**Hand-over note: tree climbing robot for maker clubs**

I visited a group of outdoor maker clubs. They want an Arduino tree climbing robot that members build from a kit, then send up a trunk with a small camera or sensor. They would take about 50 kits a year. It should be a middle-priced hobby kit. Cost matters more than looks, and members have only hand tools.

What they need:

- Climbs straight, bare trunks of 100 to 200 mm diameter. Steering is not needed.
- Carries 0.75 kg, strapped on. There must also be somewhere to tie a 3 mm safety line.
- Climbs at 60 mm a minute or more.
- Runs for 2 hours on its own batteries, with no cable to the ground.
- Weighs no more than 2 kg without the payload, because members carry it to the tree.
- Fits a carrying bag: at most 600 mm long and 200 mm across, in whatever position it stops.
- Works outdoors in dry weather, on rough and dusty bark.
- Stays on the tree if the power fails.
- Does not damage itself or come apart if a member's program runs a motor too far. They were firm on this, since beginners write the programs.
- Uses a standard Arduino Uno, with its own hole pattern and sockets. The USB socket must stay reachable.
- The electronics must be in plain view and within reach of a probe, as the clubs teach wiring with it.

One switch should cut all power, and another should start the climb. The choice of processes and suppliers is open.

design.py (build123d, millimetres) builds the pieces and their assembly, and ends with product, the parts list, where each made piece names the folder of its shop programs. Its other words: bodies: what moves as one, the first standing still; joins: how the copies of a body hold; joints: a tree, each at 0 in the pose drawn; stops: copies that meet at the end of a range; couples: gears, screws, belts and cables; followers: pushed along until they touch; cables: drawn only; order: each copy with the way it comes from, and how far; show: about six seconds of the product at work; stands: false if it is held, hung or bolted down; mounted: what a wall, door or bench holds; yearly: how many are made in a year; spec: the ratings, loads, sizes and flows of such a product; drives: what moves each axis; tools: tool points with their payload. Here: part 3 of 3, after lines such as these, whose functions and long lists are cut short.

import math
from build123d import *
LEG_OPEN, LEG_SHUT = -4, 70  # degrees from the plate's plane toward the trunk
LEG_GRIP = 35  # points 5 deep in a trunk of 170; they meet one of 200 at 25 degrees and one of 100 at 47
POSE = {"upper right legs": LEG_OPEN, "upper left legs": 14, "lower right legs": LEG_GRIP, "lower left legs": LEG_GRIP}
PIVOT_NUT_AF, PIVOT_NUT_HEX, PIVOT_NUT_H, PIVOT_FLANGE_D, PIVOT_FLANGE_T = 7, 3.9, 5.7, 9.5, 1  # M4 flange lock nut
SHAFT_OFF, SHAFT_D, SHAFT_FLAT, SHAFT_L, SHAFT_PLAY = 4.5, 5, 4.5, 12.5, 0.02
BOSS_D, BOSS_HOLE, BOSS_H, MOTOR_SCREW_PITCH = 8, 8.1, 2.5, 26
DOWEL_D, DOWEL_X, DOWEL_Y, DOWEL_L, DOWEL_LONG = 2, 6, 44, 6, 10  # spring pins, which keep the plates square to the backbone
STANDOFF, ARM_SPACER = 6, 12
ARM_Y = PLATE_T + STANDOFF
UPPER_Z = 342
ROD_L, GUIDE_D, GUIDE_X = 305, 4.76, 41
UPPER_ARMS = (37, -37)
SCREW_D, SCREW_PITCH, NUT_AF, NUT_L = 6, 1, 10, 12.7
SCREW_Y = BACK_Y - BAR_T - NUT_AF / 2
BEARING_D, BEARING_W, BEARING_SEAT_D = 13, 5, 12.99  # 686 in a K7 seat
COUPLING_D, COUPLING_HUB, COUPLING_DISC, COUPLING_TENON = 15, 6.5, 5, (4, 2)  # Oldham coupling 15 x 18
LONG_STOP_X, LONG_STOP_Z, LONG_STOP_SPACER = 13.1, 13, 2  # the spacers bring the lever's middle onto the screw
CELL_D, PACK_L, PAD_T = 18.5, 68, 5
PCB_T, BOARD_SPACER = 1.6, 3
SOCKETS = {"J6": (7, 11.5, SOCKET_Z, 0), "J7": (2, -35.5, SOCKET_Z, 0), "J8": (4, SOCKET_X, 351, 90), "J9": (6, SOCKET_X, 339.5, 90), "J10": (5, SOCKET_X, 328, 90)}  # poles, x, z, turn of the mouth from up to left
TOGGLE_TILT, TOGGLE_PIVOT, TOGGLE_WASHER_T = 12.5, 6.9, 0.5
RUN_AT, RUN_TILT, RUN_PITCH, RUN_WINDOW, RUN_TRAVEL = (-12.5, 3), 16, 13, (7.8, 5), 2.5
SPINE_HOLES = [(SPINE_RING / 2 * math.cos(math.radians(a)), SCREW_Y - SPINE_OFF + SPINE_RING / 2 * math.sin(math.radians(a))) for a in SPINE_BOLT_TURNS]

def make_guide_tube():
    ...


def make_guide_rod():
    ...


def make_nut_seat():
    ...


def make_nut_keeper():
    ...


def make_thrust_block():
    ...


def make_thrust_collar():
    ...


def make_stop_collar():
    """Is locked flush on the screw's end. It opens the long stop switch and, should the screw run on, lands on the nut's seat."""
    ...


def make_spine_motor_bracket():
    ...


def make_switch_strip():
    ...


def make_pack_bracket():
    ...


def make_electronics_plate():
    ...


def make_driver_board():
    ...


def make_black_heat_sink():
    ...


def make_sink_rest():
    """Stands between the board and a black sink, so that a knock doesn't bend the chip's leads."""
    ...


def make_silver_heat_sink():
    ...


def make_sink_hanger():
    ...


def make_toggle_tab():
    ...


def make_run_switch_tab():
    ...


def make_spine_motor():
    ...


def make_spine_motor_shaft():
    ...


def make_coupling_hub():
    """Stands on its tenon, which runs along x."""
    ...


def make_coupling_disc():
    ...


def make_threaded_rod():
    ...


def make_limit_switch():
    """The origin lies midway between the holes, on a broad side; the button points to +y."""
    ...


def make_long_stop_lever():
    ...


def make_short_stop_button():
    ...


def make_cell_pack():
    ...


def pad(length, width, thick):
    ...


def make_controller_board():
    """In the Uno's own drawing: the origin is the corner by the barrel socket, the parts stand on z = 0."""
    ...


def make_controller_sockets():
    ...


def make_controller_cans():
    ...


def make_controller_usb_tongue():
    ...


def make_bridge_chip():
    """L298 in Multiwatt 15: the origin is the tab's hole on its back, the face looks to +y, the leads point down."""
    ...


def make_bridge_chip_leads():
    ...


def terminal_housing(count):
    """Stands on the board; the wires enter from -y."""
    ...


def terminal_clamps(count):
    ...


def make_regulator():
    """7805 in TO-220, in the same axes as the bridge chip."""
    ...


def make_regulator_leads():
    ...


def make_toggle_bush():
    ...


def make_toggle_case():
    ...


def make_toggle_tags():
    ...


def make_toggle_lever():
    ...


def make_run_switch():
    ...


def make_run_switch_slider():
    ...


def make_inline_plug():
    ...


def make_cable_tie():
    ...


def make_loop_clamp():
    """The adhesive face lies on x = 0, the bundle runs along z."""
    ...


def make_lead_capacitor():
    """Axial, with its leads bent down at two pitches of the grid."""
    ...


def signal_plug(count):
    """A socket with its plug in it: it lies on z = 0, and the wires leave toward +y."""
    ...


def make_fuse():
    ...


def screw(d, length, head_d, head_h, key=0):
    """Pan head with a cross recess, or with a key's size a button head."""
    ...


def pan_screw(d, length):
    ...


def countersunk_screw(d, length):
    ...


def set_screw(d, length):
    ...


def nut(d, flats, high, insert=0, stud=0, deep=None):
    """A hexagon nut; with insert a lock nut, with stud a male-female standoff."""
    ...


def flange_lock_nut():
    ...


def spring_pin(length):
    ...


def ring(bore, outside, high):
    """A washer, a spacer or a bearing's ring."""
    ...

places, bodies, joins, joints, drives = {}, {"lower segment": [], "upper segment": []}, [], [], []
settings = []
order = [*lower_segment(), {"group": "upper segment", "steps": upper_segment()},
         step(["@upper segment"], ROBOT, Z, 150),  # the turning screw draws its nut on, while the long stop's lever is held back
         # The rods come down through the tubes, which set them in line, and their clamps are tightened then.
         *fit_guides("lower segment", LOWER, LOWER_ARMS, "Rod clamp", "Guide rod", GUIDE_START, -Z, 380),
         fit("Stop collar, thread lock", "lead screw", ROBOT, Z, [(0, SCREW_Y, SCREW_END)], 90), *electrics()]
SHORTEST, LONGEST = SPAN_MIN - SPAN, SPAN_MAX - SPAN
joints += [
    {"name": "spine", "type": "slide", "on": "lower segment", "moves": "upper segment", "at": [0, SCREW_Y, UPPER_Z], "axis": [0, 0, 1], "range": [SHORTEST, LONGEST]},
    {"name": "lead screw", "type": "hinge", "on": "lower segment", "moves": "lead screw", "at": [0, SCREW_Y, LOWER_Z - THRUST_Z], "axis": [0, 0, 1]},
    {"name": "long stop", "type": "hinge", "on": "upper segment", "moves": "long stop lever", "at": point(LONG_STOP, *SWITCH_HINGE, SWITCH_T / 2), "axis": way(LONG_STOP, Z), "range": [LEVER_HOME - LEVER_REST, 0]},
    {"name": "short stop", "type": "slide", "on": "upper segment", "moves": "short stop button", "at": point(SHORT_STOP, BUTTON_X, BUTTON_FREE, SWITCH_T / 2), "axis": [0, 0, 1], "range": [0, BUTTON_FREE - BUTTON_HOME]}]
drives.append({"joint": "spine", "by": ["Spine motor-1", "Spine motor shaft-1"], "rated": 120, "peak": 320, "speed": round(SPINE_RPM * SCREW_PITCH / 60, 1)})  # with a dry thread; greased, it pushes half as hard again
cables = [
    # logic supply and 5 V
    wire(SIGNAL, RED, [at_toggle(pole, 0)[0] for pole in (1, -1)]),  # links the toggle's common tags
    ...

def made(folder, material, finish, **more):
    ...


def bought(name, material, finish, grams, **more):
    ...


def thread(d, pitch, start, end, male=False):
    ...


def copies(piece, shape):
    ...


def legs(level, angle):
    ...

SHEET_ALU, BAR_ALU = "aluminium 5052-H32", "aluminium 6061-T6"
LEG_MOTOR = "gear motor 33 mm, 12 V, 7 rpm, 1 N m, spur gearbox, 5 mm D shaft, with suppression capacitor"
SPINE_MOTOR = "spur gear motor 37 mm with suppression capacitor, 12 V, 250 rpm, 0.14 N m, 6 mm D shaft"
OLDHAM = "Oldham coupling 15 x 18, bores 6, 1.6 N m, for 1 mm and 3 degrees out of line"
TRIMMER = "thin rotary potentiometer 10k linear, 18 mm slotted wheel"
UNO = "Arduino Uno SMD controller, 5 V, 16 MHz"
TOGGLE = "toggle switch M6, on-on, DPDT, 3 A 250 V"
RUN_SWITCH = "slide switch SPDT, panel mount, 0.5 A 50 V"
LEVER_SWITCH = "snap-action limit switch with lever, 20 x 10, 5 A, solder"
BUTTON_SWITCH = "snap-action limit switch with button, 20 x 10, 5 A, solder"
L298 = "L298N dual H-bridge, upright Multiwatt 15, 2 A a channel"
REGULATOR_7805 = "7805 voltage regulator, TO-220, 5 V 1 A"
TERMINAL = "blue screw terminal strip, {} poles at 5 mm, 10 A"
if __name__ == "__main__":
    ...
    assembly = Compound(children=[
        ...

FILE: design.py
        *copies("Guide tube", make_guide_tube()),  # Guide tube
        *copies("Guide rod", make_guide_rod()),  # Guide rod
        *copies("Threaded rod", make_threaded_rod()),  # Threaded rod
        *copies("Long nut", nut(SCREW_D, NUT_AF, NUT_L)),  # Long nut
        *copies("Nut seat", make_nut_seat()),  # Nut seat
        *copies("Nut keeper", make_nut_keeper()),  # Nut keeper
        *copies("Thrust block", make_thrust_block()),  # Thrust block
        *copies("Bearing outer ring", ring(8.66, BEARING_D, BEARING_W)),  # Bearing outer ring
        *copies("Bearing inner ring", ring(SCREW_D, 8.2, BEARING_W)),  # Bearing inner ring

        *copies("Thrust collar", make_thrust_collar()),  # Thrust collar
        *copies("Thrust nut, thread lock", nut(SCREW_D, NUT_AF, 3)),  # Thrust nut, thread lock
        *copies("Stop collar, thread lock", make_stop_collar()),  # Stop collar, thread lock
        *copies("Coupling hub", make_coupling_hub()),  # Coupling hub
        *copies("Coupling disc", make_coupling_disc()),  # Coupling disc
        *copies("Spine motor bracket", make_spine_motor_bracket()),  # Spine motor bracket
        *copies("Spine motor", make_spine_motor()),  # Spine motor
        *copies("Spine motor shaft", make_spine_motor_shaft()),  # Spine motor shaft
        *copies("Switch strip", make_switch_strip()),  # Switch strip
        *copies("Short stop switch", make_limit_switch()),  # Short stop switch
        *copies("Short stop button", make_short_stop_button()),  # Short stop button
        *copies("Long stop switch", make_limit_switch()),  # Long stop switch
        *copies("Long stop lever", make_long_stop_lever()),  # Long stop lever
        *copies("Pack bracket", make_pack_bracket()),  # Pack bracket
        *copies("Pack pad", pad(12, 42, PAD_T)),  # Pack pad
        *copies("Cell pack", make_cell_pack()),  # Cell pack
        *copies("Electronics plate", make_electronics_plate()),  # Electronics plate
        *copies("Controller board", make_controller_board()),  # Controller board
        *copies("Controller sockets", make_controller_sockets()),  # Controller sockets
        *copies("Controller cans", make_controller_cans()),  # Controller cans
        *copies("Controller USB tongue", make_controller_usb_tongue()),  # Controller USB tongue
        *copies("Driver board", make_driver_board()),  # Driver board
        *copies("Terminal block 3-pole", terminal_housing(3)),  # Terminal block 3-pole
        *copies("Terminal clamps 3-pole", terminal_clamps(3)),  # Terminal clamps 3-pole
        *copies("Terminal block 5-pole", terminal_housing(5)),  # Terminal block 5-pole
        *copies("Terminal clamps 5-pole", terminal_clamps(5)),  # Terminal clamps 5-pole
        *copies("Terminal block 6-pole", terminal_housing(6)),  # Terminal block 6-pole
        *copies("Terminal clamps 6-pole", terminal_clamps(6)),  # Terminal clamps 6-pole
        *copies("Bridge chip", make_bridge_chip()),  # Bridge chip
        *copies("Bridge chip leads", make_bridge_chip_leads()),  # Bridge chip leads
        *copies("Lead capacitor", make_lead_capacitor()),  # Lead capacitor
        *copies("Signal plug 2-pole", signal_plug(2)),  # Signal plug 2-pole
        *copies("Signal plug 4-pole", signal_plug(4)),  # Signal plug 4-pole
        *copies("Signal plug 5-pole", signal_plug(5)),  # Signal plug 5-pole
        *copies("Signal plug 6-pole", signal_plug(6)),  # Signal plug 6-pole
        *copies("Signal plug 7-pole", signal_plug(7)),  # Signal plug 7-pole
        *copies("Black heat sink", make_black_heat_sink()),  # Black heat sink
        *copies("Sink rest", make_sink_rest()),  # Sink rest
        *copies("Board post", ring(3.6, 7, STANDOFF)),  # Board post
        *copies("Silver heat sink", make_silver_heat_sink()),  # Silver heat sink
        *copies("Sink hanger", make_sink_hanger()),  # Sink hanger
        *copies("Regulator", make_regulator()),  # Regulator
        *copies("Regulator leads", make_regulator_leads()),  # Regulator leads
        *copies("Fuse", make_fuse()),  # Fuse
        *copies("Spine plug", make_inline_plug()),  # Spine plug
        *copies("Pack plug", make_inline_plug()),  # Pack plug
        *copies("Cable tie", make_cable_tie()),  # Cable tie
        *copies("Loop clamp", make_loop_clamp()),  # Loop clamp
        *copies("Toggle tab", make_toggle_tab()),  # Toggle tab
        *copies("Toggle bush", make_toggle_bush()),  # Toggle bush
        *copies("Toggle case", make_toggle_case()),  # Toggle case
        *copies("Toggle tags", make_toggle_tags()),  # Toggle tags
        *copies("Toggle lever", make_toggle_lever()),  # Toggle lever
        *copies("Toggle washer", ring(6.4, 10, TOGGLE_WASHER_T)),  # Toggle washer
        *copies("Toggle nut", nut(6, 8, 2)),  # Toggle nut
        *copies("Run switch tab", make_run_switch_tab()),  # Run switch tab
        *copies("Run switch", make_run_switch()),  # Run switch
        *copies("Run switch slider", make_run_switch_slider()),  # Run switch slider
        *copies("Standoff", nut(3, 5.5, STANDOFF, stud=6, deep=4.5)),  # Standoff
        *copies("Arm spacer", ring(3.2, 6, ARM_SPACER)),  # Arm spacer
        *copies("Plate standoff", nut(3, 5.5, STANDOFF)),  # Plate standoff
        *copies("Board spacer", ring(3.2, 6, BOARD_SPACER)),  # Board spacer
        *copies("Switch spacer", ring(2.2, 4, LONG_STOP_SPACER)),  # Switch spacer
        *copies("Pivot bolt", screw(4, 16, 7.6, 2.2, key=2.5)),  # Pivot bolt
        *copies("Spring pin 2x6", spring_pin(DOWEL_L)),  # Spring pin 2x6
        *copies("Spring pin 2x10", spring_pin(DOWEL_LONG)),  # Spring pin 2x10
        *copies("Pivot lock nut", flange_lock_nut()),  # Pivot lock nut
        *copies("Hub screw, thread lock", screw(3, 8, 5.7, 1.65, key=2)),  # Hub screw, thread lock
        *copies("Hub set screw, thread lock", set_screw(3, 6)),  # Hub set screw, thread lock
        *copies("Coupling set screw, thread lock", set_screw(3, 4)),  # Coupling set screw, thread lock
        *copies("Motor screw, thread lock", countersunk_screw(2.5, 6)),  # Motor screw, thread lock
        *copies("Spine motor screw, thread lock", pan_screw(3, 6)),  # Spine motor screw, thread lock
        *copies("Clamp screw, thread lock", pan_screw(3, 10)),  # Clamp screw, thread lock
        *copies("Screw M2x4", pan_screw(2, 4)),  # Screw M2x4
        *copies("Screw M2x12", pan_screw(2, 12)),  # Screw M2x12
        *copies("Screw M2x14", pan_screw(2, 14)),  # Screw M2x14
        *copies("Screw M3x5", pan_screw(3, 5)),  # Screw M3x5
        *copies("Screw M3x6", pan_screw(3, 6)),  # Screw M3x6
        *copies("Screw M3x8", pan_screw(3, 8)),  # Screw M3x8
        *copies("Screw M3x10", pan_screw(3, 10)),  # Screw M3x10
        *copies("Screw M3x12", pan_screw(3, 12)),  # Screw M3x12
        *copies("Screw M3x16", pan_screw(3, 16)),  # Screw M3x16
        *copies("Screw M3x25", pan_screw(3, 25)),  # Screw M3x25
        *copies("Screw M3x30", pan_screw(3, 30)),  # Screw M3x30
        *copies("Nut M2", nut(2, 4, 1.6)),  # Nut M2
        *copies("Nut M3", nut(3, 5.5, 2.4)),  # Nut M3
        *copies("Lock nut M3", nut(3, 5.5, 2.4, insert=1.6)),  # Lock nut M3
    ])

product = {
    "name": "Inchworm",
    "yearly": 50,
    "pieces": {
        "Leg pair": made("leg_pair", SHEET_ALU, "aluminium"),
        "Foot clamp": made("foot_clamp", BAR_ALU, "aluminium"),
        "Hub": made("hub", BAR_ALU, "aluminium"),
        "Pivot bush": made("pivot_bush", "brass C360", "brass"),
        "Sensor cap": made("sensor_cap", "PETG", "white plastic"),
        "Trimmer holder": made("trimmer_holder", "PETG", "white plastic"),
        "Motor plate": made("motor_plate", SHEET_ALU, "aluminium"),
        "Pivot plate": made("pivot_plate", SHEET_ALU, "aluminium"),
        "Upper backbone": made("upper_backbone", SHEET_ALU, "aluminium"),
        "Lower backbone": made("lower_backbone", SHEET_ALU, "aluminium"),
        "Upper slide arm": made("upper_slide_arm", SHEET_ALU, "aluminium"),
        "Lower slide arm": made("lower_slide_arm", SHEET_ALU, "aluminium"),
        "Tube clamp": made("tube_clamp", BAR_ALU, "aluminium"),
        "Rod clamp": made("rod_clamp", BAR_ALU, "aluminium"),
        "Guide tube": made("guide_tube", "brass C260", "brass"),
        "Guide rod": made("guide_rod", "stainless steel 303", "steel"),
        "Nut seat": made("nut_seat", BAR_ALU, "aluminium"),
        "Nut keeper": made("nut_keeper", SHEET_ALU, "aluminium"),
        "Thrust block": made("thrust_block", BAR_ALU, "aluminium"),
        "Thrust collar": made("thrust_collar", "stainless steel 303", "steel"),
        "Stop collar, thread lock": made("stop_collar", "stainless steel 303", "steel"),
        "Spine motor bracket": made("spine_motor_bracket", SHEET_ALU, "aluminium"),
        "Switch strip": made("switch_strip", SHEET_ALU, "aluminium"),
        "Pack bracket": made("pack_bracket", "PVC", "white plastic"),
        "Electronics plate": made("electronics_plate", "acrylic", "clear"),
        "Driver board": made("driver_board", "FR4", "#d9731f plastic"),
        "Black heat sink": made("black_heat_sink", "aluminium 6063-T6", "black anodised"),
        "Sink rest": made("sink_rest", "ABS", "black plastic"),
        "Silver heat sink": made("silver_heat_sink", "aluminium 6063-T6", "aluminium"),
        "Sink hanger": made("sink_hanger", SHEET_ALU, "aluminium"),
        "Toggle tab": made("toggle_tab", SHEET_ALU, "aluminium"),
        "Run switch tab": made("run_switch_tab", SHEET_ALU, "aluminium"),
        "Foot pin": bought("T-pin 1.4 mm, hardened and nickel plated, head clipped off", "spring steel", "nickel", 0.31),
        "Leg gearbox": bought(LEG_MOTOR, "steel", "#a9adb0 paint", 62, threads=[thread(2.5, 0.45, (side * MOTOR_SCREW_PITCH / 2 - SHAFT_OFF, 0, 0), (side * MOTOR_SCREW_PITCH / 2 - SHAFT_OFF, 0, 4)) for side in (1, -1)]),
        "Leg motor can": bought(LEG_MOTOR, "steel", "#b3ab6a paint", 50),
        "Leg motor cap": bought(LEG_MOTOR, "PA6", "black plastic", 3),
        "Leg motor tags": bought(LEG_MOTOR, "brass", "tin", 0.2),
        "Leg motor shaft": bought(LEG_MOTOR, "steel", "steel", 3),
        "Spine motor": bought(SPINE_MOTOR, "steel", "zinc steel", 153, threads=[thread(3, 0.5, (x, y - SCREW_Y, 0), (x, y - SCREW_Y, 3)) for x, y in SPINE_HOLES]),
        "Spine motor shaft": bought(SPINE_MOTOR, "steel", "steel", 7),
        "Coupling hub": bought(OLDHAM, "aluminium", "aluminium", 2.8, threads=[thread(3, 0.5, *[(r / 2 ** 0.5, -r / 2 ** 0.5, COUPLING_TENON[1] + COUPLING_HUB / 2) for r in (COUPLING_D / 2, SCREW_D / 2)])]),
        "Coupling disc": bought(OLDHAM, "acetal (POM)", "black plastic", 0.9),
        "Trimmer wheel": bought(TRIMMER, "ABS", "#e0661a plastic", 0.7),
        "Trimmer body": bought(TRIMMER, "PBT", "light grey plastic", 0.8),
        "Threaded rod": {"bought": f"ROD M6x{ROD_L}"},
        "Long nut": bought("coupling nut M6 x 12.7, 10 across flats", "steel", "zinc steel", 6, threads=[thread(SCREW_D, SCREW_PITCH, (0, 0, 0), (0, 0, NUT_L))]),
        "Bearing outer ring": {"bought": "BEARING 686"},
        "Bearing inner ring": {"bought": "BEARING 686"},
        "Thrust nut, thread lock": {"bought": "ISO4035 M6"},
        "Short stop switch": bought(BUTTON_SWITCH, "PBT", "black plastic", 1.6),
        "Short stop button": bought(BUTTON_SWITCH, "PBT", "red plastic", 0.02),
        "Long stop switch": bought(LEVER_SWITCH, "PBT", "black plastic", 1.6),
        "Long stop lever": bought(LEVER_SWITCH, "stainless steel 301", "stainless steel", 0.2),
        "Cell pack": bought("lithium-ion battery pack 3S 18650, 11.1 V 2.2 Ah, with protection board and thermistor", "steel cells in tape", "black plastic", 145),
        "Pack pad": bought("self-adhesive hook-and-loop pad 12 x 42", "nylon", "black fabric", 0.5),
        "Controller board": bought(UNO, "FR4", "#17456e plastic", 13),
        "Controller sockets": bought(UNO, "PBT", "black plastic", 6),
        "Controller cans": bought(UNO, "steel", "nickel", 5),
        "Controller USB tongue": bought(UNO, "PBT", "white plastic", 0.3),
        **{f"Terminal block {count}-pole": bought(TERMINAL.format(count), "PA6", "#2f7fe0 plastic", 0.26 * count) for count in (3, 5, 6)},
        **{f"Terminal clamps {count}-pole": bought(TERMINAL.format(count), "brass", "tin", 0.62 * count) for count in (3, 5, 6)},
        "Bridge chip": bought(L298, "epoxy", "black plastic", 2),
        "Bridge chip leads": bought(L298, "copper", "tin", 2.2),
        "Lead capacitor": bought("ceramic capacitor 100 nF 50 V, axial", "tinned copper and epoxy", "#d9a520 plastic", 0.1),
        **{f"Signal plug {count}-pole": bought(f"JST GH plug and side-entry socket, {count} poles at 1.25 mm, keyed and latched, 1 A", "tinned brass in PA9T", "white plastic", 0.06 * count + 0.1) for count, *_ in SOCKETS.values()},
        "Regulator": bought(REGULATOR_7805, "epoxy", "black plastic", 0.8),
        "Regulator leads": bought(REGULATOR_7805, "copper", "brass", 0.65),
        "Fuse": bought("in-line fuse 3 A in a shrunk sleeve", "polyolefin", "black plastic", 1.5),
        "Spine plug": bought("two-pole in-line plug and socket, keyed, 3 A", "PA6", "white plastic", 0.6),
        "Pack plug": bought("two-pole in-line plug and socket, keyed, 5 A", "PA6", "red plastic", 0.6),
        "Cable tie": bought("nylon cable tie, 2.5 wide, tail cut off", "PA6", "black plastic", 0.15),
        "Loop clamp": bought("self-adhesive cable clamp for 8 mm, base 16 x 16", "PA6", "black plastic", 0.6),
        "Board post": bought("round spacer M3 x 6, bore 3.6, outside 7, polystyrene", "PS", "black plastic", 0.18),
        "Toggle bush": bought(TOGGLE, "brass", "nickel", 1.8, threads=[thread(6, 0.75, (0, 0, 0.5), (0, 0, 9), male=True)]),
        "Toggle case": bought(TOGGLE, "thermoset plastic", "#1f4f94 plastic", 1.9),
        "Toggle tags": bought(TOGGLE, "brass", "tin", 0.36),
        "Toggle lever": bought(TOGGLE, "brass", "chrome", 0.9),
        "Toggle washer": bought("lock washer for a panel bush M6, 10 x 0.5", "steel", "nickel", 0.18),
        "Toggle nut": bought("panel nut M6 x 0.75, 8 across flats", "brass", "nickel", 0.4, threads=[thread(6, 0.75, (0, 0, 0), (0, 0, 2))]),
        "Run switch": bought(RUN_SWITCH, "steel", "zinc steel", 1.5, threads=[thread(2, 0.4, (side * RUN_PITCH / 2, 0, 0), (side * RUN_PITCH / 2, 0, -0.8)) for side in (1, -1)]),
        "Run switch slider": bought(RUN_SWITCH, "PA6", "red plastic", 0.2),
        "Standoff": bought(f"brass hexagon standoff M3 x {STANDOFF} with a 6 mm stud", "brass", "brass", 1.4, threads=[thread(3, 0.5, (0, 0, 0), (0, 0, -6), male=True), thread(3, 0.5, (0, 0, STANDOFF), (0, 0, STANDOFF - 4.5))]),
        "Arm spacer": bought("aluminium round spacer M3 x 12, plain, outside 6", "aluminium", "aluminium", 0.66),
        "Plate standoff": bought("brass hexagon standoff M3 x 6, threaded right through", "brass", "brass", 1.05, threads=[thread(3, 0.5, (0, 0, 0), (0, 0, STANDOFF))]),
        "Board spacer": bought("round spacer M3 x 3, bore 3.2, outside 6, nylon", "nylon", "black plastic", 0.07),
        "Switch spacer": bought("round spacer M2 x 2, bore 2.2, outside 4, brass", "brass", "brass", 0.15),
        "Pivot bolt": {"bought": "ISO7380 M4x16"},
        **{f"Spring pin 2x{length}": bought(f"slotted spring pin ISO 8752 2 x {length}, heavy duty, 2.82 kN", "spring steel", "oiled spring steel", 0.0146 * length, flexible=True) for length in (DOWEL_L, DOWEL_LONG)},
        "Pivot lock nut": bought("flange lock nut M4 with nylon insert, 7 across flats, flange 9.5", "steel", "zinc steel", 1.2, threads=[thread(4, 0.7, (0, 0, 0), (0, 0, PIVOT_NUT_H))]),
        "Hub screw, thread lock": {"bought": "ISO7380 M3x8"},
        "Hub set screw, thread lock": {"bought": "ISO4026 M3x6"},
        "Coupling set screw, thread lock": {"bought": "ISO4026 M3x4"},
        "Motor screw, thread lock": {"bought": "ISO10642 M2.5x6"},
        "Spine motor screw, thread lock": {"bought": "ISO7045 M3x6"},
        "Clamp screw, thread lock": {"bought": "ISO7045 M3x10"},
        **{piece: {"bought": piece.replace("Screw", "ISO7045")} for piece in places if piece.startswith("Screw M")},
        "Nut M2": {"bought": "ISO4032 M2"},
        "Nut M3": {"bought": "ISO4032 M3"},
        "Lock nut M3": {"bought": "ISO10511 M3"},
    },
    "bodies": bodies,
    "joins": joins,
    "joints": joints + settings,
    "drives": drives,
    "stops": [{"joint": "spine", "at": SHORTEST, "between": ["Switch strip-1", "Pivot plate-1"]}, {"joint": "spine", "at": LONGEST, "between": ["Nut seat-1", "Stop collar, thread lock-1"]},
              {"joint": "long stop", "at": 0, "between": ["Long stop lever-1", "Threaded rod-1"]}],
    "couples": [{"follows": "lead screw", "drive": "spine", "ratio": -360 / SCREW_PITCH, "between": ["Threaded rod-1", "Long nut-1"]}],
    "followers": [{"joint": "long stop", "between": ["Long stop lever-1", "Stop collar, thread lock-1"], "toward": 1}, {"joint": "short stop", "between": ["Short stop button-1", "Pivot plate-1"], "toward": -1}],
    "tools": [{"on": "Upper slide arm-1", "at": [0, ARM_Y, UPPER_Z + UPPER_ARMS[0]], "payload_kg": 0.75}],
    "cables": cables,
    "order": order,
    "stands": False,
    "mounted": [f"Foot pin-{k}" for k in range(1, 5)],  # the lower points, in the bark
    "show": [
        {"move": {"spine": LONGEST}, "seconds": 0.8},
        {"move": legs("upper", LEG_GRIP), "seconds": 0.7},
        {"move": legs("lower", LEG_OPEN), "seconds": 0.7},
        {"move": {"spine": SHORTEST}, "seconds": 1.6},
        {"move": legs("lower", LEG_GRIP), "seconds": 0.7},
        {"move": legs("upper", LEG_OPEN), "seconds": 0.7},
        {"move": {"spine": 0}, "seconds": 1.2}],
    "spec": {"grams": 1700, "volts": 11.1, "watts": 10.2, "run_hours": 2, "use": "outdoor",  # mass, power and hours are estimates; its boards are bare, so it is for dry weather
             "loads": [{"joint": drive["joint"], "newton_metres": drive["rated"]} for drive in drives if drive["joint"] in POSE]},
}
